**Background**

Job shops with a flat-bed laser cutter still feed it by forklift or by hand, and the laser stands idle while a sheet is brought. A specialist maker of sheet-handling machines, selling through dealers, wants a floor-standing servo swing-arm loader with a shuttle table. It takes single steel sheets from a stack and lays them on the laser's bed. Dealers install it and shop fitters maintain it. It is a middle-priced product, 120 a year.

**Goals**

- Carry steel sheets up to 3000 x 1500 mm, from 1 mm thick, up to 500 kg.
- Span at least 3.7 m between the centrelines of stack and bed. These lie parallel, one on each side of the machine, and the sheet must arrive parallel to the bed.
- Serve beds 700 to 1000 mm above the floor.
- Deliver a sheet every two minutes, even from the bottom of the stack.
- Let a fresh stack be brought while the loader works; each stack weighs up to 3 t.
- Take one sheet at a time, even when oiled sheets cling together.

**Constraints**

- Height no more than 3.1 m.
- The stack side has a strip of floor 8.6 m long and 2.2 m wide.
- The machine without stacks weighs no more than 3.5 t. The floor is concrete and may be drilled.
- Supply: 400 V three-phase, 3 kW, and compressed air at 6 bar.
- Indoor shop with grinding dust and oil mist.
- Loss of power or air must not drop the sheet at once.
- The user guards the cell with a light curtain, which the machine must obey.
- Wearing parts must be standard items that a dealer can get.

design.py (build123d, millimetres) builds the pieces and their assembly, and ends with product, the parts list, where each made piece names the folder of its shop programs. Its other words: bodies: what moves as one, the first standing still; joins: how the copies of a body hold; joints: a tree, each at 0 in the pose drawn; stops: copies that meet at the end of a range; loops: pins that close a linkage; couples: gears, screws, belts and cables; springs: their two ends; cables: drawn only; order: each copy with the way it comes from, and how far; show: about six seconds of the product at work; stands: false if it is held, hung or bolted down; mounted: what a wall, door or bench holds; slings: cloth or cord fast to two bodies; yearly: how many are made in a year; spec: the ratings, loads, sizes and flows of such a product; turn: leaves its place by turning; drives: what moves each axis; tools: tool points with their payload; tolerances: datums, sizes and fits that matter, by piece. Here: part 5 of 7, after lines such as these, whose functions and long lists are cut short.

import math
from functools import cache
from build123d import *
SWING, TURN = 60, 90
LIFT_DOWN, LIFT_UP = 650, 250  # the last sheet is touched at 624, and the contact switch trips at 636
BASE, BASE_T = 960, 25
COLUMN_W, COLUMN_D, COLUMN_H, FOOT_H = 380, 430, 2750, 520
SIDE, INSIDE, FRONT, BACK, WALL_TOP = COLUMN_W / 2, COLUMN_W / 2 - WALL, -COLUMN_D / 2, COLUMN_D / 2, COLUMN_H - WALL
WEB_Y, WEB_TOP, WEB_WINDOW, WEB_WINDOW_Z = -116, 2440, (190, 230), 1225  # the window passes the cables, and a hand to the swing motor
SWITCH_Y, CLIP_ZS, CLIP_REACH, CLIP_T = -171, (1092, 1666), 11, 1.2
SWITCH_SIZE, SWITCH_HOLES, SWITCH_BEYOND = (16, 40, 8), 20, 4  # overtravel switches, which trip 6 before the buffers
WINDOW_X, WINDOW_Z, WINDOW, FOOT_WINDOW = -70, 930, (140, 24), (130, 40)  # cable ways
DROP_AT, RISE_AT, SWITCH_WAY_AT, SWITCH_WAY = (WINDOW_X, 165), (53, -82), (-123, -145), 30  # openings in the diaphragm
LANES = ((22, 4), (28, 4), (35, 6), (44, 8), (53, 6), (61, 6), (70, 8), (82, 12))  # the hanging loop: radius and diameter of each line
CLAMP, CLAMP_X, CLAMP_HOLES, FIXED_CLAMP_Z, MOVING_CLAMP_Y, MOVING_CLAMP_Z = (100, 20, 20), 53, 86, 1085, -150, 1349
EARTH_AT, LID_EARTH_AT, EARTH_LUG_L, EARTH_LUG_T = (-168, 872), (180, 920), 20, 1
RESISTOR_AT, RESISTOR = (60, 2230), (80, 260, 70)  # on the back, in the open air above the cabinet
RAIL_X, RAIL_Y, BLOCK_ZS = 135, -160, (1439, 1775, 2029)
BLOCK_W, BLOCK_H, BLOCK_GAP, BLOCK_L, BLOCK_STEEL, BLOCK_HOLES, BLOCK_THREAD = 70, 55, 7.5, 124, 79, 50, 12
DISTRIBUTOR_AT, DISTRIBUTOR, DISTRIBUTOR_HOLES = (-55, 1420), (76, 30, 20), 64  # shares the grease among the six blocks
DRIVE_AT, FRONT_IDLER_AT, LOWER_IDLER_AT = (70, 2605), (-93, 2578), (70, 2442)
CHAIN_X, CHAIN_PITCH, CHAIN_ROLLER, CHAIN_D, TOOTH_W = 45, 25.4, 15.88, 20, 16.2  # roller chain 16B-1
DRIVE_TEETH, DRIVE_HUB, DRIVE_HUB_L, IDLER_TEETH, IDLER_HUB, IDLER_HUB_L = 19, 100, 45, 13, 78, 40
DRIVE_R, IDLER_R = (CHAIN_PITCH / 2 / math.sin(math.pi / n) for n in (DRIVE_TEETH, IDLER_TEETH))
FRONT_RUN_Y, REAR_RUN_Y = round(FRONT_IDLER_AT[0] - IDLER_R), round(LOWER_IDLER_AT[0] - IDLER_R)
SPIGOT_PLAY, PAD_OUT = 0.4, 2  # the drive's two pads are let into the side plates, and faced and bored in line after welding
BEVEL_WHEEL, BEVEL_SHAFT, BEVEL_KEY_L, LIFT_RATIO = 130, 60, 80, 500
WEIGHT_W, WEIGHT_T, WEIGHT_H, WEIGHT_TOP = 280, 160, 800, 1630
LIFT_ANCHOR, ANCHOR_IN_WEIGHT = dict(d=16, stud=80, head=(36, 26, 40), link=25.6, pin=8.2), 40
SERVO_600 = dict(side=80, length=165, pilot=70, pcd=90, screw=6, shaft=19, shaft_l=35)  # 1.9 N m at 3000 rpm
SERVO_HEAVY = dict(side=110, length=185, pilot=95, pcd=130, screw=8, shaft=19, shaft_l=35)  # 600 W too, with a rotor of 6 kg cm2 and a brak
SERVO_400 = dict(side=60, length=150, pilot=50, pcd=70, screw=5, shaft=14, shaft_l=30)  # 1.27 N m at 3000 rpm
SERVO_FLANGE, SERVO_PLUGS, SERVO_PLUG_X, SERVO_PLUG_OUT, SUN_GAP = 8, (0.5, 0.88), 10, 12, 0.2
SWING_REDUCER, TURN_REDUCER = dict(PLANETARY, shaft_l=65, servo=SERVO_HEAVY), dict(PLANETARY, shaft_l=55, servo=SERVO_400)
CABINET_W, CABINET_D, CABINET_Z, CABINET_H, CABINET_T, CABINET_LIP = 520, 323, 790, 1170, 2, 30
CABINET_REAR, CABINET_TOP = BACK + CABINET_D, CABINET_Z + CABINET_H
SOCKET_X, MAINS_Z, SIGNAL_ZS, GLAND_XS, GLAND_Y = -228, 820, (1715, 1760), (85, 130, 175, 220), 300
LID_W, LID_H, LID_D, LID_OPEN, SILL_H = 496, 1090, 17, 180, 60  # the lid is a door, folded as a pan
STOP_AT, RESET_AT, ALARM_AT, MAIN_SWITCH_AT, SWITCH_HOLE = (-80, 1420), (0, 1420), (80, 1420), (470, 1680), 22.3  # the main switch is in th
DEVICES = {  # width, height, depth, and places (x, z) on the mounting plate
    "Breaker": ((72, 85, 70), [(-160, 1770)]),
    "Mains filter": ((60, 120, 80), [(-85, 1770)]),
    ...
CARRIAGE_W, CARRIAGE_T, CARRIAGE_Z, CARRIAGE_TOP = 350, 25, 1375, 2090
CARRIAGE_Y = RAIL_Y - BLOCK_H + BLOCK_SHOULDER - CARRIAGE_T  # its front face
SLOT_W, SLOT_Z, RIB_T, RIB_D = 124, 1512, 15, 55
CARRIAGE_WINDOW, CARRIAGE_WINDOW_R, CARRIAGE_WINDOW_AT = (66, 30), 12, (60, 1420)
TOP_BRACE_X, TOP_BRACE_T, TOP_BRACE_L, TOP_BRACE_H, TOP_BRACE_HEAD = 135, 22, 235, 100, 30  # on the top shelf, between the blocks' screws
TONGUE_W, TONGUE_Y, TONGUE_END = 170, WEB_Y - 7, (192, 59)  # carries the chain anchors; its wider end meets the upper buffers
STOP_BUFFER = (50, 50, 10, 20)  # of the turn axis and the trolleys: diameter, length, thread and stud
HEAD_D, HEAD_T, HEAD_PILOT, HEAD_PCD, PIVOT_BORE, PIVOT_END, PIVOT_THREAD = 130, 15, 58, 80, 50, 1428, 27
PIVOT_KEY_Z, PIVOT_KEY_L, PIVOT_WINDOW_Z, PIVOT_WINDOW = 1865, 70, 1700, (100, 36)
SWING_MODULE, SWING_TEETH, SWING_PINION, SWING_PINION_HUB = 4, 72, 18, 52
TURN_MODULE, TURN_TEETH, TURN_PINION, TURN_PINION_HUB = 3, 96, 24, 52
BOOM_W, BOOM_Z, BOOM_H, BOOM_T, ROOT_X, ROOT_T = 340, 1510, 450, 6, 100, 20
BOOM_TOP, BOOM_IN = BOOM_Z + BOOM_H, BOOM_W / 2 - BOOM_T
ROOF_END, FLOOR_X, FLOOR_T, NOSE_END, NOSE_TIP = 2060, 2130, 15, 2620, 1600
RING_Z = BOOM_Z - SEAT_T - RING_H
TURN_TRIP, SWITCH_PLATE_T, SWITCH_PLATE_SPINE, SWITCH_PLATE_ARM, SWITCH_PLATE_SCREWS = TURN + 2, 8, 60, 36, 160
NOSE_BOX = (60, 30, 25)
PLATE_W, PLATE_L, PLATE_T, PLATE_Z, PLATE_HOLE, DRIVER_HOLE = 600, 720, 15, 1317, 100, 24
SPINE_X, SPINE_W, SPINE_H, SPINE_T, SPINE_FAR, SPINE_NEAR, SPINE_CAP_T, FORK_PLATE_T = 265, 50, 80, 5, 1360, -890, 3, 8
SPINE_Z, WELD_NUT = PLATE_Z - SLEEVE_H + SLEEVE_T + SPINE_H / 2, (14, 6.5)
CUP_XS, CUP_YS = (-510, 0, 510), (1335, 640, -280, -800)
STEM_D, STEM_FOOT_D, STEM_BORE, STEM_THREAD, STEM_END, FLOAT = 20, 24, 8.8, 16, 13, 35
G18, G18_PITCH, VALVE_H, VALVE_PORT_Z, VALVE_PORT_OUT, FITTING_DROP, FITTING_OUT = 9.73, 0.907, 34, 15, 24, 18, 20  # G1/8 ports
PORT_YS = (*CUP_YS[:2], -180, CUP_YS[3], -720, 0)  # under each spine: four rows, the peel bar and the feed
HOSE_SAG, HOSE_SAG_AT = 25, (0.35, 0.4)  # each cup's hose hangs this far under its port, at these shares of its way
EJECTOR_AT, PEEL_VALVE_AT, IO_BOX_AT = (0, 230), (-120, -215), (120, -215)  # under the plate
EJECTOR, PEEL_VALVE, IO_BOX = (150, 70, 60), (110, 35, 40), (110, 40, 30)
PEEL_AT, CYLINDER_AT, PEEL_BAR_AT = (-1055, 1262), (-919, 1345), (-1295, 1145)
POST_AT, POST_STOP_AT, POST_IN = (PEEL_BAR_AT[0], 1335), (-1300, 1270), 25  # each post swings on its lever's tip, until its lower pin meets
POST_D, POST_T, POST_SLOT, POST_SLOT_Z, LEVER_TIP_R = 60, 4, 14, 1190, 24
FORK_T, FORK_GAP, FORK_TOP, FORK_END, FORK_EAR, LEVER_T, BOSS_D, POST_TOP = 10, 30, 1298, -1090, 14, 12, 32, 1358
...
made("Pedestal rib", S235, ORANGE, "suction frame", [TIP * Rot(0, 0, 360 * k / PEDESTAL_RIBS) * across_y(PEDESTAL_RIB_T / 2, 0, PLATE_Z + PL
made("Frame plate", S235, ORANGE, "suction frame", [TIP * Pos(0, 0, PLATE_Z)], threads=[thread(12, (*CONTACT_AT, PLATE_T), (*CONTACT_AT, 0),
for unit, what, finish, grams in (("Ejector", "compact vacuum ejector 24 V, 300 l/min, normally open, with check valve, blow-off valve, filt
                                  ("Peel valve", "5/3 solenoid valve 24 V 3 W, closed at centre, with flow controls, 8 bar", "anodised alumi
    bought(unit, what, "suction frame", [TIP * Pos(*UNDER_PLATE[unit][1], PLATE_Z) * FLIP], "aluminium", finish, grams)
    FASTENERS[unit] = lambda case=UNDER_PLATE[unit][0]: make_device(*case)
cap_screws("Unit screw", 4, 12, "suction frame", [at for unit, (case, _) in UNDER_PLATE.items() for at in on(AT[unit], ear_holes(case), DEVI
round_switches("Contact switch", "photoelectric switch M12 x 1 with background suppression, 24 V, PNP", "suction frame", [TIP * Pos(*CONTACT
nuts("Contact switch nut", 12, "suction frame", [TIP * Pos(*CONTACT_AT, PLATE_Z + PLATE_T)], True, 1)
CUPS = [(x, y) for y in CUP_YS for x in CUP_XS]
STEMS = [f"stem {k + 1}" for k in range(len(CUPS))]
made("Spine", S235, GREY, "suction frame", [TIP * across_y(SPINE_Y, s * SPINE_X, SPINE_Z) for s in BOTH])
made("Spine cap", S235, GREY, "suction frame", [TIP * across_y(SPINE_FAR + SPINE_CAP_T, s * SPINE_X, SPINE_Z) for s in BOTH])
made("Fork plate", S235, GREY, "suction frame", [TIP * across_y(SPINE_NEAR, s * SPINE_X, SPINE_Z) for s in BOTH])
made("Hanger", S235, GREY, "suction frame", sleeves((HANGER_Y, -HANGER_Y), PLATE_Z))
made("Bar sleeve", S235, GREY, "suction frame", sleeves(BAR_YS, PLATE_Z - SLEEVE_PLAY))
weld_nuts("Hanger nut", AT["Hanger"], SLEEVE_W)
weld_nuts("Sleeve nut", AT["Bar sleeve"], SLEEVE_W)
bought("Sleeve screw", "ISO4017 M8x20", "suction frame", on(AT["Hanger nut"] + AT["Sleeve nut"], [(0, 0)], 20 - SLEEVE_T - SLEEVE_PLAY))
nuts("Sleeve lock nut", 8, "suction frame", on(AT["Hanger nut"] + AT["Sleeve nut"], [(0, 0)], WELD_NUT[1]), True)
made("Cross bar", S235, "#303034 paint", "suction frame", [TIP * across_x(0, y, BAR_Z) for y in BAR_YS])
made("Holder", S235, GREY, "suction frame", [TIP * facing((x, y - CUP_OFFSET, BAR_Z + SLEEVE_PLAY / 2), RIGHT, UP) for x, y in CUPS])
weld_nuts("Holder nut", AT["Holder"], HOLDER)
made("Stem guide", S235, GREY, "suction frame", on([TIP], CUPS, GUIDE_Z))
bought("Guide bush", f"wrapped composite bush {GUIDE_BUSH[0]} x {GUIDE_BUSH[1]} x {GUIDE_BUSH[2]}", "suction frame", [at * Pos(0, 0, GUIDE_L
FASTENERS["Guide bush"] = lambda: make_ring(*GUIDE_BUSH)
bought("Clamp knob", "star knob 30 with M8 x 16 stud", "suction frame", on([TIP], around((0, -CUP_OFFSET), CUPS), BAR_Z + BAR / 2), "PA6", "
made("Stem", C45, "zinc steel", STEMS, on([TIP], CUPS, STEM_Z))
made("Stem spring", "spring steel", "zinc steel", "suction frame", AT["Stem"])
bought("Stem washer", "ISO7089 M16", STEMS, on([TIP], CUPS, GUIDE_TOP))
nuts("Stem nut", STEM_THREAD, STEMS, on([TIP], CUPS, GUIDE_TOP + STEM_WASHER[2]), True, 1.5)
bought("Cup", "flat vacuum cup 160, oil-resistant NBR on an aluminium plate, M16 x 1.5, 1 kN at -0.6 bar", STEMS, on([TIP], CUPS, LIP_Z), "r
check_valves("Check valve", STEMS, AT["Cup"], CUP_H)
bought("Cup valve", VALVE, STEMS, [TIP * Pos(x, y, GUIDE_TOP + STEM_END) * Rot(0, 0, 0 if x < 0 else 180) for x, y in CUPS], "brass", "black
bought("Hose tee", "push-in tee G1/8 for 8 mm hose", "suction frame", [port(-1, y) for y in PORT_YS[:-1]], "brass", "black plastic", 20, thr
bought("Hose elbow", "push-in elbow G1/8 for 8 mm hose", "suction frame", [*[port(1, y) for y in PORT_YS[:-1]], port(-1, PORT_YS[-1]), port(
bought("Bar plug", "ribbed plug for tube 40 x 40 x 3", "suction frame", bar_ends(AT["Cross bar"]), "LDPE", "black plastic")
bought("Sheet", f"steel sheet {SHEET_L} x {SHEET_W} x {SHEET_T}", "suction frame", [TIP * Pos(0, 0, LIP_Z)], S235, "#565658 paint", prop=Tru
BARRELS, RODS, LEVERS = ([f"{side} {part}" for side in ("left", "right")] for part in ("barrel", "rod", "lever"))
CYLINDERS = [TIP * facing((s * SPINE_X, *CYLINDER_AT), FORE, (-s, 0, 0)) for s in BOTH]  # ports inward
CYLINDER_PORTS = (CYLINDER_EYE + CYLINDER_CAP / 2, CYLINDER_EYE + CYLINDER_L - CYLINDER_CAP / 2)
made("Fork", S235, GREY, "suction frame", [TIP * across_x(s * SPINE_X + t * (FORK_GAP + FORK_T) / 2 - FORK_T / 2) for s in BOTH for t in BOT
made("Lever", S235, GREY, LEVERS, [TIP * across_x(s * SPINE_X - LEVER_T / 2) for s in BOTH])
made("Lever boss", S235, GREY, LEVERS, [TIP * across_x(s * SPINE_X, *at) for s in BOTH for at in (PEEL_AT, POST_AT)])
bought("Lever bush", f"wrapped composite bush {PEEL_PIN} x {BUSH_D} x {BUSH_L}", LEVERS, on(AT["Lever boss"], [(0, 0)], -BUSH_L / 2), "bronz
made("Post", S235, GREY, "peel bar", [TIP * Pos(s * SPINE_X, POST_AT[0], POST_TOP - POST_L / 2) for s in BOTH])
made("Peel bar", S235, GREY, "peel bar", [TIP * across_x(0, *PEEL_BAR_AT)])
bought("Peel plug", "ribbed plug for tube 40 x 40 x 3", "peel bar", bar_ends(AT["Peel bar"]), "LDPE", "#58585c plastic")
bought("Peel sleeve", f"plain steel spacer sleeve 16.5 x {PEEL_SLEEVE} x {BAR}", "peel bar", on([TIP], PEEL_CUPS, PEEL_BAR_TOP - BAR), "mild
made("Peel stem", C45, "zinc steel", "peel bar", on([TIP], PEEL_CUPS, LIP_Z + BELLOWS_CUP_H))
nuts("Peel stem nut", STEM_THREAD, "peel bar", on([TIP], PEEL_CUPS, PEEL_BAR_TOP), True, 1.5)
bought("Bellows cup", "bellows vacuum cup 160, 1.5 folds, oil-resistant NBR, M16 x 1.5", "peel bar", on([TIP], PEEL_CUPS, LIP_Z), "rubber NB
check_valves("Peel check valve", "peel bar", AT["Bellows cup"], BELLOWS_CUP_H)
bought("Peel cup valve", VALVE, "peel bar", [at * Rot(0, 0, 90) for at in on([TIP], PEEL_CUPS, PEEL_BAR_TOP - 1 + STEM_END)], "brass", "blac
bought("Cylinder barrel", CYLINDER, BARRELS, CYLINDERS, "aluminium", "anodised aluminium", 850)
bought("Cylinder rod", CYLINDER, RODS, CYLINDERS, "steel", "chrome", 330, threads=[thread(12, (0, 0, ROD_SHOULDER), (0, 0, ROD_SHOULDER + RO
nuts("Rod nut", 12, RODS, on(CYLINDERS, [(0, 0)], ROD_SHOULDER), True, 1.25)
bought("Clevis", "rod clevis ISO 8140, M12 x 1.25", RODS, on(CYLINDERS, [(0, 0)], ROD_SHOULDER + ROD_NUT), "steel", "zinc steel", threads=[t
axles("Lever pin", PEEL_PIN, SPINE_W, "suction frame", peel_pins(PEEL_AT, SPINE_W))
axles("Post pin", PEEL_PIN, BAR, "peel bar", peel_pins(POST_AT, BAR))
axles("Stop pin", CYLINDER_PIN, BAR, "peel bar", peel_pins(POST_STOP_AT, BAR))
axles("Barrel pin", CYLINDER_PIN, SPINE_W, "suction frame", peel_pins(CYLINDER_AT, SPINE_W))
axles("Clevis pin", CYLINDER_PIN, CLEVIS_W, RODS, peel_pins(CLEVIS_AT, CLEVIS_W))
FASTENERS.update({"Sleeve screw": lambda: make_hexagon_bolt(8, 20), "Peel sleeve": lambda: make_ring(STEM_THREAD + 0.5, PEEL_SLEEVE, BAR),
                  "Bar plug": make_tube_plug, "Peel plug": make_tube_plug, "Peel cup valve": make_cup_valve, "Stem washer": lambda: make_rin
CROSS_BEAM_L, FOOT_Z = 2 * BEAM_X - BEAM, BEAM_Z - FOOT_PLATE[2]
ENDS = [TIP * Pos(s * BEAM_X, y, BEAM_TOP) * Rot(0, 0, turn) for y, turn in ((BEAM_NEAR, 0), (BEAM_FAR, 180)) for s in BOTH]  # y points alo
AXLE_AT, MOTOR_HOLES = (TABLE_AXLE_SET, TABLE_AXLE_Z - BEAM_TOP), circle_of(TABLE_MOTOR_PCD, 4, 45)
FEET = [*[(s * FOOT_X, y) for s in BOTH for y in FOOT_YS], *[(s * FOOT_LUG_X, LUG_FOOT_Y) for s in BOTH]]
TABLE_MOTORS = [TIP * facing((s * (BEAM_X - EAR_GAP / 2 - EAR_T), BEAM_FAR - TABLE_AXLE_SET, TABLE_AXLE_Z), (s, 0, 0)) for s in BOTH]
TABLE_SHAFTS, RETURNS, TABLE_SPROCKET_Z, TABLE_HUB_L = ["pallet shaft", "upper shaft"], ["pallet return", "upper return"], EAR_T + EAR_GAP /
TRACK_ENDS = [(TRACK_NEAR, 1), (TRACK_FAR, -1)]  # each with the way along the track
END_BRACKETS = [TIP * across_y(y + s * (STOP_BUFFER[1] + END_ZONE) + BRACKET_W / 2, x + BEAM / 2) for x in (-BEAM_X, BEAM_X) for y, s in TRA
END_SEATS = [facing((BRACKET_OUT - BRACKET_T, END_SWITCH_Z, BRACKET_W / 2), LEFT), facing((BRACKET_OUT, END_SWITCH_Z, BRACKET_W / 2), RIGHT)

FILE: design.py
@cache
def make_levelling_foot():
    with BuildPart() as foot:
        revolve(half_section((0, 0), (FOOT_D, 0), (FOOT_D, FOOT_PAD_H / 2), (34, FOOT_PAD_H), (20, FOOT_PAD_H), (20, FOOT_STUD, 1.5), (0, FOOT_STUD)), Axis.Z)
        with BuildSketch():
            SlotCenterPoint((FOOT_TAB / 2, 0), (FOOT_TAB, 0), FOOT_TAB_W)
            holes(FOOT_TAB_HOLE, [(FOOT_TAB, 0)])
        extrude(amount=FOOT_TAB_T)
    return foot.part


def ear_outline(high):
    end = EAR_SET + EAR_L
    Polygon((EAR_SET, 0), (end, 0), (end, high - EAR_CHAMFER), (end - EAR_CHAMFER, high), (EAR_SET, high), align=None)


@cache
def make_ear():
    with BuildPart() as ear:
        with BuildSketch():
            ear_outline(EAR_H)
            holes(AXLE_D + 0.2, [AXLE_AT])
        extrude(amount=EAR_T)
    return ear.part


@cache
def make_motor_ear():
    with BuildPart() as ear:
        with BuildSketch():
            ear_outline(MOTOR_EAR_H)
            holes(TABLE_MOTOR_PILOT + SPIGOT_PLAY, [AXLE_AT])
            holes(CLEAR[8], around(AXLE_AT, MOTOR_HOLES))
        extrude(amount=EAR_T)
    return ear.part


@cache
def make_end_plate():
    with BuildPart() as plate:
        with BuildSketch():
            panel(-EAR_GAP / 2 - EAR_T, EAR_GAP / 2 + EAR_T, 0, EAR_H)
        extrude(amount=END_PLATE_T)
    return plate.part


@cache
def make_end_gusset():
    with BuildPart() as gusset:
        with BuildSketch():
            Polygon((0, 0), (0, END_GUSSET_H), (-10, END_GUSSET_H), (-END_GUSSET_L, 10), (-END_GUSSET_L, 0), align=None)
        extrude(amount=EAR_T)
    return gusset.part


@cache
def make_return_sprocket():
    with BuildPart() as sprocket:
        sprocket_teeth(TABLE_PITCH, TABLE_ROLLER, TABLE_TEETH, TABLE_TOOTH_W)
        drum(52, -12, 12)
        drum(30, (RETURN_PLAY - EAR_GAP) / 2, (EAR_GAP - RETURN_PLAY) / 2)
        Hole(AXLE_D / 2)
    return sprocket.part


@cache
def make_table_motor():
    d, length = TABLE_MOTOR_D, TABLE_MOTOR_L
    with BuildPart() as motor:
        revolve(half_section((0, -length), (d, -length, 15), (d, -0.75 * length), (d - 20, -0.75 * length), (d - 20, -0.38 * length), (d, -0.38 * length, 4), (d, 0, 2), (TABLE_MOTOR_PILOT, 0), (TABLE_MOTOR_PILOT, 4), (0, 4)), Axis.Z)
        with Locations((0, 0, -0.565 * length)):
            with PolarLocations(d / 2 - 7, 16):  # fins
                Box(12, 3, 0.37 * length)
            with Locations((0, d / 2 + 18, 0)):  # terminal box
                Box(86, 60, 90)
        drum(TABLE_SHAFT + 0.1, -60, 4, Mode.SUBTRACT)
        drum(81, -90.05, -49.95, Mode.SUBTRACT)
        with Locations(*MOTOR_HOLES):
            bore(8, 18)
    return motor.part


@cache
def make_table_motor_shaft():
    with BuildPart() as shaft:
        revolve(half_section((0, -90), (80, -90), (80, -50), (TABLE_SHAFT, -50), (TABLE_SHAFT, TABLE_SPROCKET_Z + 32, 1), (0, TABLE_SPROCKET_Z + 32)), Axis.Z)
        keyseat(TABLE_SHAFT, TABLE_SPROCKET_Z + 12, 32, mode=Mode.ADD)
    return shaft.part


GEAR_MOTOR = "helical gear motor 400 V 550 W with brake and multi-turn absolute encoder, 50 rpm, 95 N m"
made("Rail beam", S235, WHITE, "frame", [TIP * across_y(BEAM_NEAR + (k + 0.5) * BEAM_L, s * BEAM_X, BEAM_Z + BEAM / 2) for s in BOTH for k in range(2)])
made("Cross beam", S235, WHITE, "frame", [TIP * across_x(0, y, BEAM_Z + BEAM / 2) for y in CROSS_BEAM_YS])
made("Beam cap", S235, WHITE, "frame", [end * across_y(0, 0, -BEAM / 2) for end in ENDS])
made("Track", S355, "bright steel", "frame", [TIP * Pos(s * x, TRACK_NEAR + (k + 0.5) * TRACK_L, BEAM_TOP) for s in BOTH for k in range(2) for x in (PALLET_X, UPPER_X)])
made("Chain rail", S235, "bright steel", "frame", [TIP * Pos(s * BEAM_X, TRACK_NEAR + (k + 0.5) * TRACK_L, BEAM_TOP) for s in BOTH for k in range(2)])
made("Track stop", S235, WHITE, "frame", [TIP * Pos(s * x, y, BEAM_TOP) * Rot(0, 0, 90 - 90 * t) * Pos(0, -STOP_L / 2) for s in BOTH for y, t in TRACK_ENDS for x in (PALLET_X, UPPER_X)])
stop_buffers("Table buffer", "frame", [stop * facing((0, STOP_L / 2, TABLE_BUFFER_Z - BEAM_TOP), AFT) for stop in AT["Track stop"]], "black plastic")  # a pair takes a full trolley's 93 J
made("Switch bracket", S235, WHITE, "frame", END_BRACKETS)
round_switches("Table switch", "inductive switch M12 x 1, 24 V, PNP, NO, 8 mm", "frame", [bracket * END_SEATS[0] for bracket in END_BRACKETS], BRACKET_OUT - BRACKET_T - (UPPER_X + TUBE_W / 2 - BEAM_X - BEAM / 2) - END_SWITCH_GAP)
nuts("Table switch nut", 12, "frame", [bracket * seat for bracket in END_BRACKETS for seat in END_SEATS], True, 1)
made("Foot plate", S235, WHITE, "frame", [TIP * Pos(s * FOOT_PLATE_X, y, FOOT_Z) * Rot(0, 0, 90 - 90 * s) for s in BOTH for y in FOOT_YS])
made("Foot lug", S235, WHITE, "frame", on([TIP], FEET[-2:], FOOT_Z))
bought("Levelling foot", "steel levelling foot M20 x 56 with fixing lug, base 90, 20 kN", "frame", [TIP * Pos(x, y) * Rot(0, 0, 180 * (x > 0)) for x, y in FEET], "steel", "zinc steel", threads=[thread(20, (0, 0, FOOT_PAD_H), (0, 0, FOOT_STUD), True)])
nuts("Foot nut", 20, "frame", on([TIP], FEET, BEAM_Z), True)
made("Ear", S235, WHITE, "frame", [end * across_x(x) for end in ENDS[:2] for x in (-EAR_GAP / 2 - EAR_T, EAR_GAP / 2)])
made("Motor ear", S235, WHITE, "frame", [end * across_x(x) for end, x in zip(ENDS[2:], (-EAR_GAP / 2 - EAR_T, EAR_GAP / 2))])
made("End plate", S235, WHITE, "frame", [end * across_y(EAR_SET) for end in ENDS])
made("End gusset", S235, WHITE, "frame", [end * across_x(-EAR_T / 2, EAR_SET - END_PLATE_T) for end in ENDS])
made("Lug gusset", S235, WHITE, "frame", [TIP * across_x(s * FOOT_LUG_X + t * 50 - EAR_T / 2, CROSS_BEAM_YS[0] - BEAM / 2, BEAM_Z) for s in BOTH for t in BOTH], folder="end_gusset")
bought("Return sprocket", "idler sprocket 12B-1, 15 teeth, on a ball bearing, with spacer sleeve", RETURNS, [end * across_x(0, *AXLE_AT) for end in ENDS[:2]], C45, "steel")
axles("Return axle", AXLE_D, EAR_GAP + 2 * EAR_T, "frame", [TIP * facing((s * (BEAM_X + EAR_GAP / 2 + EAR_T), BEAM_NEAR + TABLE_AXLE_SET, TABLE_AXLE_Z), (s, 0, 0)) for s in BOTH])
bought("Table motor", GEAR_MOTOR, "frame", TABLE_MOTORS, "aluminium", "#303034 paint", 17000, threads=[thread(8, (*p, 0), (*p, -18)) for p in MOTOR_HOLES])
bought("Table motor shaft", GEAR_MOTOR, TABLE_SHAFTS, [motor * Rot(0, 0, 90) for motor in TABLE_MOTORS], "steel", "bright steel", 2200)
cap_screws("Table motor screw", 8, 25, "frame", on(TABLE_MOTORS, MOTOR_HOLES, EAR_T))
sprockets("Table sprocket", "12B-1", (TABLE_PITCH, TABLE_ROLLER, TABLE_TEETH, TABLE_TOOTH_W, 69, TABLE_HUB_L, TABLE_SHAFT), TABLE_SHAFTS, on(AT["Table motor shaft"], [(0, 0)], TABLE_SPROCKET_Z))
FASTENERS["Lug gusset"] = make_end_gusset

# ================================================================ shuttle table: pallet and upper table
TROLLEYS = ["pallet", "upper table"]
UPPER = TIP * Pos(0, UPPER_Y, 0)
WHEELS = [place * Pos(s * x, t * y, 0) for place, x, y in ((TIP, PALLET_X, PALLET_WHEEL_Y), (UPPER, UPPER_X, UPPER_WHEEL_Y)) for s in BOTH for t in BOTH]
CROSS_YS = [(k / (TROLLEY_CROSS - 1) - 0.5) * (TROLLEY_L - TUBE_W) for k in range(TROLLEY_CROSS)]
LEG_L, CHEEK_TOP = UPPER_TOP - PALLET_TOP, CHASSIS_Z - WHEEL_PLATE_T
WHEEL_BODIES = [f"wheel {k + 1}" for k in range(len(WHEELS))]
LUGS = [WHEELS[k] * Pos(-(TUBE_W + LUG_W) / 2, LUG_Y, LUG_Z) for k in (0, 6)]  # each on the cheek that faces its chain
LUG_WAYS = [facing(((TUBE_W + LUG_W) / 2 - (UPPER_X - BEAM_X), 0, z), way) for z, way in zip(LUG_HOLES, (FORE, AFT))]  # in the sprockets' plane


@cache
def make_side_tube():
    with BuildPart() as tube:
        box_tube(TUBE_W, TUBE_H, SIDE_TUBE_T, TROLLEY_L - 2 * DECK_T)
    return tube.part


@cache
def make_tube_cap():
    with BuildPart() as cap:
        with BuildSketch():
            RectangleRounded(TUBE_W, TUBE_H, 2 * SIDE_TUBE_T)
        extrude(amount=DECK_T)
    return cap.part


@cache
def make_pallet_tube():
    with BuildPart() as tube:
        box_tube(TUBE_W, TUBE_H, TUBE_T, PALLET_W - 2 * TUBE_W)
    return tube.part


@cache
def make_upper_tube():
    with BuildPart() as tube:
        box_tube(TUBE_W, TUBE_H, TUBE_T, UPPER_W - 2 * TUBE_W)
    return tube.part


@cache
def make_leg():
    with BuildPart() as leg:
        box_tube(TUBE_W, TUBE_H, TUBE_T, LEG_L)
    return leg.part


@cache
def make_pallet_deck():
    with BuildPart() as deck:
        with BuildSketch():
            RectangleRounded(PALLET_W, TROLLEY_L, 5)
            holes(PIN_HOLE, PINS)  # the pins are welded to the tubes below
        extrude(amount=DECK_T)
        break_edges(deck)
    return deck.part


@cache
def make_upper_deck():
    with BuildPart() as deck:
        with BuildSketch():
            RectangleRounded(UPPER_W, TROLLEY_L, 5)
            holes(PIN_HOLE, UPPER_PINS)
        extrude(amount=DECK_T)
        break_edges(deck)
    return deck.part


@cache
def make_pin():
    with BuildPart() as pin:
        revolve(half_section((0, 0), (PIN_D, 0, 0.5), (PIN_D, PIN_H - PIN_TIP[1]), (PIN_TIP[0], PIN_H), (0, PIN_H)), Axis.Z)
    return pin.part


@cache
def make_pin_seat():
    with BuildPart() as seat:
        Box(*PIN_SEAT, align=HIGH)
    return seat.part


@cache
def make_wheel_plate():
    with BuildPart() as plate:
        Box(TUBE_W, CHEEK_L, WHEEL_PLATE_T, align=LOW)
    return plate.part


@cache
def make_cheek():
    with BuildPart() as cheek:
        with BuildSketch():
            Polygon((-CHEEK_L / 2, CHEEK_TOP - WHEEL_Z), (-CHEEK_L / 2, 25), (-22, -26), (22, -26), (CHEEK_L / 2, 25), (CHEEK_L / 2, CHEEK_TOP - WHEEL_Z), align=None)
            holes(AXLE_D + 0.2, [(0, 0)])
        extrude(amount=CHEEK_T)
    return cheek.part


@cache
def make_bumper():
    with BuildPart() as bumper:
        with BuildSketch():
            panel(-TUBE_W / 2, TUBE_W / 2, CHASSIS_Z - BUMPER_H, CHASSIS_Z)
        extrude(amount=BUMPER_T)
    return bumper.part


@cache
def make_wheel_axle():
    (head, high), (groove, _, thick), d = AXLE_HEAD, CIRCLIP, AXLE_D - SLIP
    with BuildPart() as axle:
        revolve(half_section((0, -AXLE_L), (d, -AXLE_L, 1), (d, -TUBE_W - thick - 0.1), (groove, -TUBE_W - thick - 0.1), (groove, -TUBE_W), (d, -TUBE_W), (d, 0), (head, 0), (head, high, 1), (0, high)), Axis.Z)
    return axle.part


@cache
def make_axle_circlip():  # DIN 471
    groove, outside, thick = CIRCLIP
    with BuildPart() as clip:
        with BuildSketch():
            with Locations((-0.6, 0)):
                Circle(groove / 2 + 2)
            with Locations(*[(outside / 2 - 2.4, s * 2.8) for s in BOTH]):
                Circle(2.4)
                Circle(1, mode=Mode.SUBTRACT)
            Circle(groove / 2, mode=Mode.SUBTRACT)
            panel(0, outside, -0.6, 0.6, Mode.SUBTRACT)
        extrude(amount=thick)
    return clip.part


@cache
def make_wheel():
    half = [(WHEEL_D, WHEEL_W / 2 - 1.5, 1), (32, WHEEL_W / 2 - 1.5), (32, WHEEL_W / 2 - 0.2), (AXLE_D, WHEEL_W / 2 - 0.2)]
    with BuildPart() as wheel:
        revolve(half_section(*half, *[(d, -z, *edge) for d, z, *edge in half[::-1]]), Axis.Z)
    return wheel.part


@cache
def make_guide_wheel():
    half = [(WHEEL_D, TRACK / 2 + 0.5), (WHEEL_FLANGE, TRACK / 2 + 1.5), (WHEEL_FLANGE, WHEEL_W / 2 - 1.5, 1), (32, WHEEL_W / 2 - 1.5), (32, WHEEL_W / 2 - 0.2), (AXLE_D, WHEEL_W / 2 - 0.2)]
    with BuildPart() as wheel:
        revolve(half_section(*half, *[(d, -z, *edge) for d, z, *edge in half[::-1]]), Axis.Z)
    return wheel.part


@cache
def make_chain_lug():  # holds both ends of a trolley's chain by their tension bolts, which are set to 1.5 kN
    with BuildPart() as lug:
        Box(LUG_W, LUG_L, LUG_H, align=LOW)
        with Locations(*LUG_WAYS):
            Hole(CLEAR[10] / 2)
    return lug.part


SIDE_TUBES = [place * across_y(0, s * (w - TUBE_W) / 2, top - DECK_T - TUBE_H / 2) for place, w, top in ((TIP, PALLET_W, PALLET_TOP), (UPPER, UPPER_W, UPPER_TOP)) for s in BOTH]
made("Side tube", S355, WHITE, TROLLEYS, SIDE_TUBES)
made("Tube cap", S235, WHITE, TROLLEYS, at_both_ends(SIDE_TUBES, TROLLEY_L / 2 - DECK_T))
made("Pallet tube", S235, WHITE, "pallet", [TIP * across_x(0, y, CHASSIS_Z + TUBE_H / 2) for y in CROSS_YS])
made("Upper tube", S235, WHITE, "upper table", [UPPER * across_x(0, y, UPPER_TOP - DECK_T - TUBE_H / 2) for y in CROSS_YS])
made("Leg", S235, WHITE, "upper table", on(WHEELS[4:], [(0, 0)], CHASSIS_Z + LEG_L / 2))
made("Pallet deck", S235, WHITE, "pallet", [TIP * Pos(0, 0, PALLET_TOP - DECK_T)])
made("Upper deck", S235, WHITE, "upper table", [UPPER * Pos(0, 0, UPPER_TOP - DECK_T)])
made("Pin", S235, BLACK, "pallet", on([TIP], PINS, PALLET_TOP - DECK_T))
made("Upper pin", S235, BLACK, "upper table", on([UPPER], UPPER_PINS, UPPER_TOP - DECK_T), folder="pin")
made("Pin seat", S235, WHITE, "upper table", [UPPER * Pos(math.copysign(UPPER_W / 2 - TUBE_W - PIN_SEAT[0] / 2, x), y, UPPER_TOP - DECK_T) for x, y in UPPER_PINS[:4]])
FASTENERS["Upper pin"] = make_pin
made("Wheel plate", S235, WHITE, TROLLEYS, on(WHEELS, [(0, 0)], CHEEK_TOP))
made("Cheek", S235, WHITE, TROLLEYS, [wheel * across_x(x, 0, WHEEL_Z) for wheel in WHEELS for x in (-WHEEL_W / 2 - CHEEK_T, WHEEL_W / 2)])
made("Bumper", S235, WHITE, TROLLEYS, [wheel * facing((0, t * CHEEK_L / 2, 0), (0, t, 0)) for wheel, t in zip(WHEELS, 4 * BOTH)])
# Only the wheels on a trolley's chain side have flanges. The tracks are welded to a gauge bar within 3, and the trolleys pass each other with 9 at the axles' heads and 13 elsewhere
bought("Guide wheel", "double-flanged steel wheel 100 with ball bearings, bore 20, 12 kN", WHEEL_BODIES[:2] + WHEEL_BODIES[6:], [wheel * across_x(0, 0, WHEEL_Z) for wheel in WHEELS[:2] + WHEELS[6:]], "steel", "steel")
bought("Wheel", "plain steel wheel 100 with ball bearings, bore 20, 12 kN", WHEEL_BODIES[2:6], [wheel * across_x(0, 0, WHEEL_Z) for wheel in WHEELS[2:6]], "steel", "steel")
AXLE_WAYS = [-1, -1, 1, 1, 1, 1, -1, -1]  # the heads face each other's track, and the circlips away from it
bought("Wheel axle", f"headed axle pin {AXLE_D} x {AXLE_L} with circlip groove", TROLLEYS, [wheel * facing((s * TUBE_W / 2, 0, WHEEL_Z), (s, 0, 0)) for wheel, s in zip(WHEELS, AXLE_WAYS)], C45, "zinc steel")

bought("Axle circlip", "shaft circlip DIN 471 20 x 1.2", TROLLEYS, [at * FLIP for at in on(AT["Wheel axle"], [(0, 0)], -TUBE_W)], "spring steel", BLACKENED)
made("Chain lug", S235, WHITE, TROLLEYS, LUGS)
chain_anchors("Table anchor", "12B-1", TABLE_ANCHOR, TROLLEYS, [lug * hole * Pos(0, 0, -LUG_L / 2 - ANCHOR_TAIL) for lug in LUGS for hole in LUG_WAYS])
nuts("Table anchor nut", 10, TROLLEYS, at_both_ends([lug * hole for lug in LUGS for hole in LUG_WAYS], LUG_L / 2))

# ================================================================ joins
def joined(how, name, *others):
    """Each copy to its share of the other copies; a name stands for all its copies."""
    pairs = []
    for other in others:
        a, b = (copies(n) if isinstance(n, str) else n for n in (name, other))
        count = max(len(a), len(b))
        pairs += [[a[k * len(a) // count], b[k * len(b) // count], how] for k in range(count)]
    return pairs


def welded(name, *others):
    return joined("weld", name, *others)


def pressed(name, *others):
    return joined("press", name, *others)


SIDE_PLATES = ["Left side plate-1", "Right side plate-1"]
# Welds are MAG fillets of 0.7 of the thinner wall; on the carriage they have legs of 8 on the shelves and 6 elsewhere, which leave the screws' heads free and stop short of the switches' nuts.
# Screws are 8.8 (12.9 on rails and blocks) and go in with threadlocker; stems, valves and fittings with thread sealant.
JOINS = [
    *welded("Base plate", SIDE_PLATES, "Back plate", "Front plate", "Gusset"), *welded(SIDE_PLATES, "Back plate", "Front plate", "Diaphragm", "Web", "Guide strip", copies("Gusset", 1, 2, 3, 4)),
    *welded("Back plate", copies("Gusset", 5, 6), "Diaphragm"), *welded("Front plate", copies("Gusset", 7, 8), "Diaphragm"), *welded(SIDE_PLATES, ["Bearing pad-1", "Reducer pad-1"]),
    *welded("Web", "Diaphragm", "Rail bar", "Follower bar", "Buffer bracket"), *welded("Diaphragm", "Buffer post"),
    *welded("Cabinet shell", "Cabinet end", "Cabinet sill", "Lower hinge"), *welded("Cabinet end", "Cabinet sill"), *welded("Cabinet lid", "Upper hinge"),
    *welded("Carriage plate", "Top shelf", "Low shelf", "Carriage rib", "Shelf brace", "Ledge", "Bellows bar"), *welded("Carriage rib", "Top shelf", "Low shelf"), *welded("Low shelf", "Shelf brace"),
    *welded("Top brace", "Carriage plate", "Top shelf"), *welded("Swing stop", "Carriage plate", "Carriage rib"), *welded("Bellows bar", "Clamp bracket"), *welded("Hood skirt", "Hood roof"),
    *welded("Hub plate", "Hub skin", "Root plate"), *welded("Root plate", "Hub skin", "Boom side", "Boom roof", "Boom floor"), *welded("Boom side", "Boom roof", "Boom floor", "Nose floor", "Stop bar", "Nose tie"), *welded("Striker", "Root plate", "Hub skin"),
    *welded("Baffle", ["Boom side-1"], ["Boom side-2"], "Boom floor"), *welded("Boom floor", "Duct", "Nose floor"), *welded("Duct", "Duct cap"), *welded("Nose floor", "Seat ring", "Motor rest"), *welded("Cover back", "Cover side"),
    *welded("Neck", "Turntable", "Frame plate", "Pedestal rib"), *welded("Pedestal rib", "Turntable", "Frame plate"), *welded("Frame plate", "Hanger"),
    *welded("Hanger", "Hanger nut"), *welded("Bar sleeve", "Sleeve nut"), *welded("Holder", "Holder nut"), *welded("Peel bar", "Peel sleeve"),
    *welded("Spine", "Spine cap", "Fork plate"), *welded("Fork plate", "Fork"), *welded("Cross bar", "Bar sleeve"), *welded("Holder", "Stem guide"), *welded("Lever", "Lever boss"), *welded("Peel bar", "Post"),
    *welded(copies("Rail beam", 1, 3), copies("Rail beam", 2, 4)), *welded(copies("Cross beam", 1, 2), ["Rail beam-1"], ["Rail beam-3"]), *welded(copies("Cross beam", 3, 4), ["Rail beam-2"], ["Rail beam-4"]),
    *welded(copies("Rail beam", 1, 3, 2, 4), "Beam cap", "End plate", "End gusset"), *welded("Rail beam", "Track", "Chain rail", "Track stop", "Foot plate", "Switch bracket"), *welded(copies("Rail beam", 1, 3), "Ear"), *welded(copies("Rail beam", 2, 4), "Motor ear"),
    *welded(["Cross beam-1"], "Foot lug"), *welded("Foot lug", "Lug gusset"), *welded("Side tube", "Tube cap"), *welded("Wheel plate", "Cheek"), *welded("Bumper", "Wheel plate", "Cheek"),
    *welded("Pallet tube", ["Side tube-1"], ["Side tube-2"]), *welded("Pallet deck", copies("Side tube", 1, 2)), *welded(copies("Side tube", 1, 2), copies("Wheel plate", 1, 2, 3, 4)),
    *[[pin, "Pallet tube-1" if y == PIN_Y else f"Side tube-{1 + (x > 0)}", "weld"] for pin, (x, y) in zip(copies("Pin"), PINS)],
    *welded("Upper tube", ["Side tube-3"], ["Side tube-4"]), *welded("Upper deck", copies("Side tube", 3, 4)), *welded(copies("Side tube", 3, 4), "Pin seat"), *welded("Pin seat", copies("Upper pin", 1, 2, 3, 4)),
    *welded(["Upper tube-3"], copies("Upper pin", 5, 6)), *welded(["Upper tube-1"], copies("Upper pin", 7, 8, 9)), *welded("Leg", copies("Side tube", 3, 4), copies("Wheel plate", 5, 6, 7, 8)), *welded("Chain lug", copies("Cheek", 1, 13)),
    *pressed("Drive shaft", "Drive bearing inner ring"), *pressed("Idler shaft", "Idler bearing inner ring"), *pressed("Pivot housing", "Pivot outer ring", "Pivot seal", ["Top shelf-1", "Low shelf-1"]), *pressed("Pivot shaft", ["Pivot inner ring-1"]),
    *pressed("Swing gear dowel", "Pivot shaft", "Swing gear"), *pressed("Lift reducer dowel", "Reducer pad", "Lift reducer"),
    *pressed("Swing pinion", "Pinion bearing inner ring"), *joined("snap", "Axle circlip", "Wheel axle"),
    *pressed("Grease cap", ["Pivot housing-2"]), *pressed("Lever boss", "Lever bush"), *pressed("Stem guide", "Guide bush"), *pressed("Cross bar", "Bar plug"), *pressed("Peel bar", "Peel plug"),
    *pressed("Cabinet shell", "Vent nut"), *pressed("Cabinet lid", "Panel nut"), *joined("snap", "Hose grommet", "Back plate"), *joined("snap", "Window grommet", "Carriage plate"),
    *joined("glue", copies("Cover shim")[:-1], "Boom side"), *joined("glue", copies("Cover shim")[-1:], "Nose tie"), *joined("glue", "Lid gasket", "Cabinet lid"), *joined("glue", "Felt ring", "Grease cap"), *joined("glue", "Guide shoe", "Shoe liner"),
    *joined("glue", "Upper bellows", "Top plate", "Hood roof"), *joined("glue", "Lower bellows", "Diaphragm", "Bellows bar"),  # self-adhesive hook-and-loop tape, which peels open for service
]


# ================================================================ joints
def point(place, x=0, y=0, z=0):
    return [round(v, 3) for v in (place * Pos(x, y, z)).position]


def way(place, x=0, y=0, z=1):
    return [round(v, 5) for v in (place * Pos(x, y, z)).position - place.position]


def hinge(name, base, body, place, span=None, **more):
    return {"name": name, "type": "hinge", "on": base, "moves": body, "at": point(place), "axis": way(place), **({"range": span} if span else {}), **more}


def slide(name, base, body, place, span, **more):
    return {**hinge(name, base, body, place, span), "type": "slide", **more}


def peel_corner(cylinder_length):
    """The angle at the lever's pivot between the cylinder's two eyes."""
    a, b = math.dist(PEEL_AT, CYLINDER_AT), math.dist(PEEL_AT, CLEVIS_AT)
    return math.degrees(math.acos((a * a + b * b - cylinder_length ** 2) / (2 * a * b)))


PEEL = round(peel_corner(CYLINDER_AT[0] - CLEVIS_AT[0]) - peel_corner(CYLINDER_AT[0] - CLEVIS_AT[0] - STROKE), 2)
POST_WALL, POST_OVER = POST_D / 2 - POST_T, POST_TOP - POST_AT[1]  # swung out, a post's top edge meets the lever's nose
POST_OUT = round(math.degrees(math.acos(LEVER_TIP_R / math.hypot(POST_WALL, POST_OVER)) - math.atan2(POST_OVER, POST_WALL)), 2)
TRAVELS = [[end + s * (STOP_BUFFER[1] + BUMPER_T + CHEEK_L / 2 + wheel) - y for end, s in TRACK_ENDS] for y, wheel in ((0, PALLET_WHEEL_Y), (UPPER_Y, UPPER_WHEEL_Y))]
JOINTS = [
    slide("lift", "frame", "carriage", PIVOT * Pos(0, 0, PIVOT_WINDOW_Z), [-LIFT_DOWN, LIFT_UP]),
    hinge("swing", "carriage", "boom", PIVOT * Pos(0, 0, PIVOT_WINDOW_Z), [-2 * SWING, 0]),
    hinge("turn", "boom", "suction frame", TIP * Pos(0, 0, RING_Z), [SWING - TURN, SWING + TURN]),
    *[hinge(name, "suction frame", body, TIP * facing((s * SPINE_X, *PEEL_AT), LEFT), [0, PEEL]) for name, body, s in zip(("peel", LEVERS[1]), LEVERS, BOTH)],
    hinge("peel bar", LEVERS[0], "peel bar", TIP * facing((-SPINE_X, *POST_AT), LEFT), [-POST_IN, POST_OUT], holds_by="load"),
    *[hinge(body, "suction frame", body, TIP * across_x(s * SPINE_X, *CYLINDER_AT), [-17, 0]) for s, body in zip(BOTH, BARRELS)],
    *[slide(rod, barrel, rod, place, [-STROKE, 0]) for rod, barrel, place in zip(RODS, BARRELS, CYLINDERS)],
    *[slide(body, "suction frame", body, place, [0, FLOAT]) for body, place in zip(STEMS, AT["Stem guide"])],
    *[slide(body, "frame", body, place * facing((0, 0, WHEEL_Z), AFT), span, lifts_off=True) for body, place, span in zip(TROLLEYS, (TIP, UPPER), TRAVELS)],
    slide("counterweight", "frame", "counterweight", Pos(0, REAR_RUN_Y, WEIGHT_TOP), [-LIFT_UP, LIFT_DOWN]),
    *[hinge(body, TROLLEYS[k // 4], body, wheel * across_x(0, 0, WHEEL_Z)) for k, (body, wheel) in enumerate(zip(WHEEL_BODIES, WHEELS))],
    hinge(DOOR, "frame", DOOR, HINGES[0] * FLIP, [0, LID_OPEN], lifts_off=True, holds_by="hand", after={lock: 90 for lock in LOCK_BODIES}),
    *[hinge(body, DOOR, body, place, [0, 90], holds_by=[f"Lock plug-{k}", f"Lock barrel-{k}"]) for k, (body, place) in enumerate(zip(LOCK_BODIES, LOCKS), 1)],
    *[hinge(body, "frame", body, place) for body, place in zip(("drive shaft", *IDLER_BODIES, "lift rotor"), (DRIVE_SHAFT, *IDLER_SHAFTS, *AT["Lift motor"]))],
    *[hinge(f"{axis} {part}", base, f"{axis} {part}", Pos(place.position)) for axis, base, place in (("swing", "carriage", SWING_DRIVE), ("turn", "boom", TURN_DRIVE)) for part in ("pinion", "rotor")],
    *[hinge(body, "frame", body, across_x(*point(place))) for body, place in zip(TABLE_SHAFTS + RETURNS, TABLE_MOTORS + AT["Return sprocket"])],
]
STOPS = [
    {"joint": "lift", "at": -LIFT_DOWN, "between": ["Bellows bar-1", "Lift buffer-1"]}, {"joint": "lift", "at": LIFT_UP, "between": ["Top shelf-1", "Lift buffer-3"]},
    {"joint": "peel bar", "at": -POST_IN, "between": ["Stop pin-1", "Lever-1"]}, {"joint": "peel bar", "at": POST_OUT, "between": ["Post-1", "Lever-1"]},
    {"joint": DOOR, "at": 0, "between": ["Lid gasket-1", "Cabinet shell-1"]}, {"joint": DOOR, "at": LID_OPEN, "between": ["Cabinet lid-1", "Cabinet shell-1"]},
    *[{"joint": rod, "at": at, "between": [f"Cylinder rod-{k}", f"Cylinder barrel-{k}"]} for k, rod in enumerate(RODS, 1) for at in (-STROKE, 0)],
    *[{"joint": stem, "at": at, "between": [f"{piece}-{k}", f"Stem guide-{k}"]} for k, stem in enumerate(STEMS, 1) for at, piece in ((0, "Stem washer"), (FLOAT, "Stem"))],
    *[{"joint": body, "at": at, "between": [f"Bumper-{1 + 4 * k + end}", f"Table buffer-{1 + k + 2 * end}"]} for k, body in enumerate(TROLLEYS) for end, at in enumerate(TRAVELS[k])],
]


def chain_couple(wheel, trolley, teeth, pitch, sense=-1):
    return {"follows": wheel, "drive": trolley, "ratio": sense * 360 / (teeth * pitch), "cable": True}  # a roller chain


def reducer_couple(axis, output, ratio):
    return {"follows": f"{axis.lower()} rotor", "drive": output, "ratio": ratio, "between": [f"{axis} reducer input-1", f"{axis} reducer output-1"], "unit": True}


COUPLES = [
    chain_couple("drive shaft", "lift", DRIVE_TEETH, CHAIN_PITCH), *[chain_couple(body, "lift", IDLER_TEETH, CHAIN_PITCH, s) for s, body in zip(BOTH, IDLER_BODIES)],
    {"follows": "counterweight", "drive": "lift", "ratio": -1, "cable": True}, reducer_couple("Lift", "drive shaft", LIFT_RATIO),
    {"follows": "swing pinion", "drive": "swing", "ratio": -SWING_TEETH / SWING_PINION, "between": ["Swing pinion-1", "Swing gear-1"]}, reducer_couple("Swing", "swing pinion", SWING_REDUCER["ratio"]),
    {"follows": "turn pinion", "drive": "turn", "ratio": -TURN_TEETH / TURN_PINION, "between": ["Turn pinion-1", "Turn gear-1"]}, reducer_couple("Turn", "turn pinion", TURN_REDUCER["ratio"]),
    *[chain_couple(shaft, trolley, TABLE_TEETH, TABLE_PITCH) for shaft, trolley in zip(TABLE_SHAFTS + RETURNS, 2 * TROLLEYS)],
    *[{"follows": body, "drive": TROLLEYS[k // 4], "between": [wheel, f"Track-{(1, 5, 4, 8)[k // 2]}"], "friction": True}
      for k, (body, wheel) in enumerate(zip(WHEEL_BODIES, [*copies("Guide wheel", 1, 2), *copies("Wheel"), *copies("Guide wheel", 3, 4)]))],
]
DRIVES = [
    {"joint": "lift", "by": ["Lift motor-1", "Lift rotor-1"], "rated": 10500, "peak": 21000, "speed": 48, "brake": True},  # 1.9 N m x 500 x 0.85 on a radius of 77
    {"joint": "swing", "by": ["Swing motor-1", "Swing rotor-1"], "rated": 900, "peak": 1900, "speed": 30, "brake": True},  # 1.9 N m x 600 x 0.8
    {"joint": "turn", "by": ["Turn motor-1", "Turn rotor-1"], "rated": 610, "peak": 900, "speed": 30, "brake": True},  # 1.27 N m x 600 x 0.8; the drive limits the peak, for the reducer's bearings
    {"joint": "peel", "by": ["Cylinder barrel-1", "Cylinder rod-1"], "rated": 100, "peak": 120, "speed": 60},
    *[{"joint": body, "by": [f"Table motor-{k}", f"Table motor shaft-{k}"], "rated": 1900, "peak": 3400, "speed": 238, "brake": True} for k, body in enumerate(TROLLEYS, 1)],  # 95 N m x 0.92 on a radius of 46
]


def station(body, at, along):
    return [body, [round(v, 1) for v in at], [round(v, 3) for v in Vector(along).normalized()]]


def line(d, finish, *runs):
    """Each run is a body and the corners that the line rounds on it; from one run to the next it hangs free."""
    through = []
    for body, *corners in runs:
        p = [Vector(*c) for c in corners]
        through.append(station(body, p[0], p[1] - p[0]))
        for before, corner, after in zip(p, p[1:], p[2:]):
            come, go = corner - before, after - corner
            setback = min(3.5 * d * math.tan(math.radians(come.get_angle(go)) / 2) + d / 2, *[(0.9 if end else 0.48) * leg.length for leg, end in ((come, before is p[0]), (go, after is p[-1]))])
            through += [station(body, corner - come.normalized() * setback, come), station(body, corner + go.normalized() * setback, go)]
        through.append(station(body, p[-1], p[-1] - p[-2]))
    return {"d": d, "finish": finish, "through": through}


def wrap(wheel, x, centre, r, start, end):
    """A chain's way round a sprocket, between two angles in (y, z); at the middle one it is in mesh."""
    angles, sense = [math.radians(start + (end - start) * k / 4) for k in range(5)], math.copysign(1, end - start)
    return [station(wheel if k == 2 else "frame", (x, centre[0] + r * math.cos(a), centre[1] + r * math.sin(a)), (0, -sense * math.sin(a), sense * math.cos(a))) for k, a in enumerate(angles)]


def lift_chain(x):  # its links are one strand
    reach, pin = math.dist(FRONT_IDLER_AT, DRIVE_AT), anchor_pin(**LIFT_ANCHOR)
    over = 90 + math.degrees(math.asin((DRIVE_AT[1] - FRONT_IDLER_AT[1]) / reach) + math.asin((DRIVE_R - IDLER_R) / reach))
    under = math.degrees(math.acos((DRIVE_R + IDLER_R) / math.dist(DRIVE_AT, LOWER_IDLER_AT))) - 90
    return {"d": CHAIN_D, "finish": BLACKENED, "through": [
        station("carriage", (x, FRONT_RUN_Y, AT["Carriage anchor"][0].position.Z + pin), UP), *wrap("front idler", x, FRONT_IDLER_AT, IDLER_R, 180, over), *wrap("drive shaft", x, DRIVE_AT, DRIVE_R, over, under),
        *wrap("lower idler", x, LOWER_IDLER_AT, IDLER_R, 180 + under, 180), station("counterweight", (x, REAR_RUN_Y, AT["Weight anchor"][0].position.Z + pin), DOWN)]}


def table_chain(k):  # its links are one strand
    (x, far, z), near = point(AT["Table sprocket"][k]), AT["Return sprocket"][k].position.Y
    end, start = (station(TROLLEYS[k], point(anchor, z=anchor_pin(**TABLE_ANCHOR)), AFT) for anchor in AT["Table anchor"][2 * k:2 * k + 2])
    return {"d": TABLE_CHAIN_D, "finish": BLACKENED, "through": [start, *wrap(TABLE_SHAFTS[k], x, (far, z), TABLE_R, 90, -90), *wrap(RETURNS[k], x, (near, z), TABLE_R, 270, 90), end]}


POWER, SIGNAL, ENCODER, EARTH, AIR, VACUUM = "orange rubber", "grey rubber", "green rubber", "yellow green rubber", "blue plastic", "#202024 plastic"
LIVE, NEUTRAL, CONTROL, GREASE = "black rubber", "#78b4e6 rubber", "blue rubber", "white plastic"
LANE_Y, DROP_Y, FOOT_Z_LANE, RISE_Y, MOVING_Y, ARCH_Z, LOOP_Z, NOSE_LANE_Z = 440, DROP_AT[1], 400, RISE_AT[1] - 8, MOVING_CLAMP_Y + CLAMP[2] / 2, 1130, 615, 1750


def terminal(device, copy, row, pole):
    """From a terminal of a device's upper (1) or lower (-1) row, out into the wiring space before the devices."""
    (w, h, deep), spots = DEVICES[device]
    x, z = spots[copy - 1][0] + 10 * (pole - (w // 12 - 1) / 2), spots[copy - 1][1] + 0.4 * h * row
    return [(x, MOUNT_Y + 0.7 * deep - 5, z), (x, LANE_Y, z)]


def from_lid(d, finish, start, end):
    """Along the inside of the door, and in a slack loop past its hinges."""
    (x, _, z), corner = start[-1], CABINET_W / 2 - CABINET_LIP
    near, far = (z + math.copysign(out, LID_Z - 200 - z) for out in (60, 220))
    return line(d, finish, (DOOR, *start, (x + 20, LANE_Y + 40, near), (corner - 40, LANE_Y + 40, near)), ("frame", (corner - 10, LANE_Y, far), (corner - 60, LANE_Y - 10, far), *end[::-1]))


def behind_lid(at, deep):
    return [(at[0], LID_Y - deep - out, at[1]) for out in (0, 25)]


def behind_main_switch(y, z):
    return [(CABINET_W / 2 - deep, MAIN_SWITCH_AT[0] + y, MAIN_SWITCH_AT[1] + z) for deep in (55, 100)]


def behind_socket(z):
    return [(SOCKET_X, BACK + 14, z), (SOCKET_X, LANE_Y - 120 * (z == MAINS_Z), z)]


def earth_lug(copy):
    return [point(AT["Earth lug"][copy - 1], EARTH_LUG_L + out, 0, 3.2) for out in (0, 25)]


def wire(d, finish, start, end):
    return line(d, finish, ("frame", *start, *end[::-1]))


def plug(axis, sizes, which):
    """Into a servo's power (0) or encoder (1) plug, from behind."""
    return [point(AT[f"{axis} motor"][0], SERVO_PLUG_X * BOTH[which], sizes["side"] / 2 + SERVO_PLUG_OUT, -sizes["length"] * SERVO_PLUGS[which] - 13 - back) for back in (30 + 60 * (1 - which), 0)]


def down_to_foot(start, lane):
    """From the cabinet into the column, and down behind the counterweight."""
    x = entry_x(lane)
    return ("frame", *start, (x, LANE_Y, WINDOW_Z), (x, DROP_Y, WINDOW_Z), (x, DROP_Y, FOOT_Z_LANE))


def hanging_loop(lane):
    """Up behind the web, over through its window and down through the fixed clamp."""
    r, fixed = LANES[lane][0], WEB_Y - CLAMP[2] / 2
    return [(r, RISE_Y, FOOT_Z_LANE), (r, RISE_Y, ARCH_Z + r), (-r, fixed, ARCH_Z + r), (-r, fixed, LOOP_Z - r), (r, MOVING_Y, LOOP_Z - r), (r, MOVING_Y, LOOP_Z + 60)]


def from_cabinet(start, lane):
    return (*down_to_foot(start, lane), *hanging_loop(lane))


def from_loop(lane, top):
    """Up through the carriage's clamp."""
    return [(LANES[lane][0], MOVING_Y, z) for z in (MOVING_CLAMP_Z - CLAMP[1], top)]


def through_pivot(lane, spot, *onward):
    """Through the carriage's window and up the pivot shaft, where it twists; then out into the boom."""
    x, z = LANES[lane][0], CARRIAGE_WINDOW_AT[1]
    out = PIVOT_WINDOW_Z - 1.2 * spot[0]
    return [("carriage", *from_loop(lane, z), (x, CARRIAGE_Y - 24, z), (x / 2, CARRIAGE_Y - 89, z - 55), point(BOOM, *spot, z - 55), point(BOOM, *spot, PIVOT_END + 10)),
            ("boom", point(BOOM, *spot, out - 70), point(BOOM, *spot, out), point(BOOM, 2 * ROOT_X, spot[1], out), *onward)]


def through_tip(spot):
    return [point(TIP, *spot, NOSE_LANE_Z), point(TIP, *spot, BOOM_Z + 40)]


def nose_box(pole):
    return [point(AT["Nose box"][0], 12 * pole, 0, z) for z in (NOSE_BOX[2] - 1, NOSE_LANE_Z - SWITCH_PLATE_Z - SWITCH_PLATE_T)]


def through_gland(start, k, top):
    """From a terminal, out through a gland in the cabinet's roof or floor."""
    x, z, s = GLAND_XS[k], CABINET_TOP if top else CABINET_Z, BOTH[top]
    return ("frame", *start, (x, LANE_Y, z - 70 * s), (x, GLAND_Y, z - 70 * s), (x, GLAND_Y, z + 100 * s))


def on_frame(*corners):
    return ("suction frame", *[point(TIP, *c) for c in corners])


def lift_motor_cable(d, finish, which):
    (x, y, _), end = plug("Lift", SERVO_600, which)
    return line(d, finish, (*through_gland(terminal("Servo drive", 1, 1, 2 + which), 2 + which, True), (x, y, CABINET_TOP + 200), end))


def resistor_cable(d, finish, k, start):
    (_, h, deep), x = RESISTOR, RESISTOR_AT[0] + 15 + 10 * k
    return line(d, finish, (*through_gland(start, k, True), *[(x, y, RESISTOR_AT[1] - 0.4 * h) for y in (GLAND_Y, BACK + 0.7 * deep - 5)]))


def swing_motor_cable(d, finish, which):
    end, lane = plug("Swing", SERVO_HEAVY, which)[1], 3 - which
    return line(d, finish, from_cabinet(terminal("Servo drive", 2, -1, which), lane), ("carriage", *from_loop(lane, 1460), (end[0], end[1], 1560), end))


def turn_motor_cable(d, finish, which, spot):
    (x, y, _), end = plug("Turn", SERVO_400, which)
    side, over = 24 * which - 12, BOOM_TOP + 40 + 10 * which
    return line(d, finish, from_cabinet(terminal("Servo drive", 3, -1, which), 6 - which),
                *through_pivot(6 - which, spot, *[point(BOOM, ROOF_END + 40, side, z) for z in (PIVOT_WINDOW_Z, over)], (x, y, over), end))


def turn_switch_cable(k):
    x, y, tail = point(AT["Turn switch"][k], z=-66)
    return line(4, SIGNAL, ("boom", *nose_box(k), (x, y, NOSE_LANE_Z), (x, y, tail)))


def table_motor_cable(k):
    x, y, z = point(TABLE_MOTORS[k], 0, TABLE_MOTOR_D / 2 + 18, -0.565 * TABLE_MOTOR_L)
    return line(9, LIVE, (*through_gland(terminal("Inverter", k + 1, -1, 2), 2 + k, False), (240 + 20 * k, BASE / 2 + 60, 400),
                          (240 + 20 * k, BASE / 2 + 60, 5), (1080 + 20 * k, 3600, 5), (1500, y + 260 - 20 * k, 5), (x, y + 200, 5), (x, y + 200, z), (x, y + 43, z)))


def table_switch_cables(k):
    """Along the floor to a trolley's far switch, and from a Y plug there to its near one."""
    near, far = ([point(switch, z=-66), (x, y, z), (x, y, 3)] for switch in AT["Table switch"][2 * k:2 * k + 2] for x, y, z in [point(switch, z=-170)])
    x, y, _ = far[-1]
    return [line(6, SIGNAL, (*through_gland(terminal("PLC", 1, -1, 17 + k), k, False), *[(200 + 20 * k, BASE / 2 + 60, z) for z in (400, 3)], (1000 + 20 * k, y - 180, 3), (x, y - 180, 3), *far[::-1])),
            line(4, SIGNAL, ("frame", *far, *near[::-1]))]


def grease_line(k):
    """From the distributor along the carriage's back, and into a block's end cap before the rail."""
    s, row, y = BOTH[k // 3], k % 3, CARRIAGE_Y + CARRIAGE_T + 5 + 5 * (k % 3)
    start, lane, into = DISTRIBUTOR_AT[0] + s * (16 - 6 * row), s * (BLOCK_FLANK - 10), 1 if row else -1
    end = BLOCK_ZS[row] - into * BLOCK_L / 2
    return line(4, GREASE, ("carriage", *[(start, y, DISTRIBUTOR_AT[1] + up) for up in (DISTRIBUTOR[1] / 2, 60)], (lane, y, DISTRIBUTOR_AT[1] + 60), *[(x, y, end - 40 * into) for x in (lane, s * RAIL_X)], (s * RAIL_X, y, end)))


def lift_switch_cable(k):
    """The upper switch's cable passes the lower switch, and lies in the two clips."""
    (*down, foot), x, y, z = down_to_foot(terminal("PLC", 1, -1, 3 + k), 10 - k), -INSIDE + 4, SWITCH_Y + k * CLIP_REACH, SWITCH_ZS[k] - SWITCH_SIZE[1] / 2
    return line(4, SIGNAL, (*down, foot, *[(foot[0], SWITCH_WAY_AT[1], high) for high in (FOOT_Z_LANE, FOOT_H + 40)], (x, y, FOOT_H + 110), (x, y, z - 70), (x, SWITCH_Y, z - 30), (x, SWITCH_Y, z)))


def swing_switch_cable(k):
    """Up between the tongue and the guide blocks, through the slot, under the gear and over the top brace."""
    (x, y, tail), s, behind, low = point(AT["Swing switch"][k], z=-66), BOTH[k], CARRIAGE_Y + CARRIAGE_T + 20, GEAR_RIM_Z - 12
    gap, slot, ahead = s * (TONGUE_W / 2 + BLOCK_FLANK) / 2, s * (SLOT_W / 2 - 9), CARRIAGE_Y - 44
    rise, over = s * (TOP_BRACE_X - TOP_BRACE_T / 2 - 16), tail + 48
    return line(4, SIGNAL, from_cabinet(terminal("PLC", 1, -1, 5 + k), k),
                ("carriage", *from_loop(k, 1470), (gap, behind, 1560), (gap, behind, low), (slot, behind, low), (slot, ahead, low), (rise, ahead, low), (rise, ahead, over), (x, y, over), (x, y, tail)))


def slow_switch_cable(k):
    """To a Y plug on the overtravel switch of its side."""
    trip, slow = ([point(AT["Swing switch"][n], z=-66 - up) for up in (0, 30)] for n in (k, k + 2))
    return line(4, SIGNAL, ("carriage", *trip, *slow[::-1]))


PORT_Z, UNIT_Z = SPINE_Z - SPINE_H / 2 - FITTING_DROP, PLATE_Z - 14


def from_spine(cup_x, y):
    """Out of the tee or elbow that serves the cup at this x."""
    spine = math.copysign(SPINE_X, cup_x - 1)
    toward = math.copysign(1, cup_x - spine)
    return [(spine + toward * out, y, PORT_Z) for out in (FITTING_OUT - 10, FITTING_OUT + 15)]


def into_valve(valve):
    return [point(valve, out, 0, VALVE_PORT_Z) for out in (VALVE_PORT_OUT + 15, VALVE_PORT_OUT - 10)]


def cup_hose(k):
    """From its row's port, in a bight that takes up the stem's float."""
    cup = Vector(*CUPS[k])
    start = from_spine(cup.X, PORT_YS[k // len(CUP_XS)])
    x, y, _ = start[-1]
    bight = [(x + (cup.X - x) * share, y + (cup.Y - y) * share, PORT_Z - HOSE_SAG) for share in HOSE_SAG_AT]
    return line(8, VACUUM, on_frame(*start), on_frame(*bight), (STEMS[k], *into_valve(AT["Cup valve"][k])))


def peel_cup_hose(x, valve):
    start = from_spine(x, PORT_YS[-2])[0]
    lane = (x + start[0]) / 2
    return line(8, VACUUM, on_frame(start, (lane, start[1], PORT_Z), (lane, CUP_YS[-1], PORT_Z + 35), (lane, SPINE_NEAR - 60, PORT_Z + 35)), ("peel bar", *into_valve(valve)))


def cylinder_hose(side, end):
    x, lane, y = PEEL_VALVE_AT[0] + BOTH[side] * (40 - 20 * end), BOTH[side] * (170 - 20 * end), PEEL_VALVE_AT[1] - PEEL_VALVE[1] / 2
    return line(6, AIR, on_frame((x, y, UNIT_Z), (x, -PLATE_L / 2 - 60 - 30 * end, UNIT_Z), (lane, -620, UNIT_Z), (lane, SPINE_NEAR + 30, UNIT_Z)),
                (BARRELS[side], *[point(CYLINDERS[side], CYLINDER_SIDE / 2 + out, 0, CYLINDER_PORTS[end]) for out in (30, 14)]))
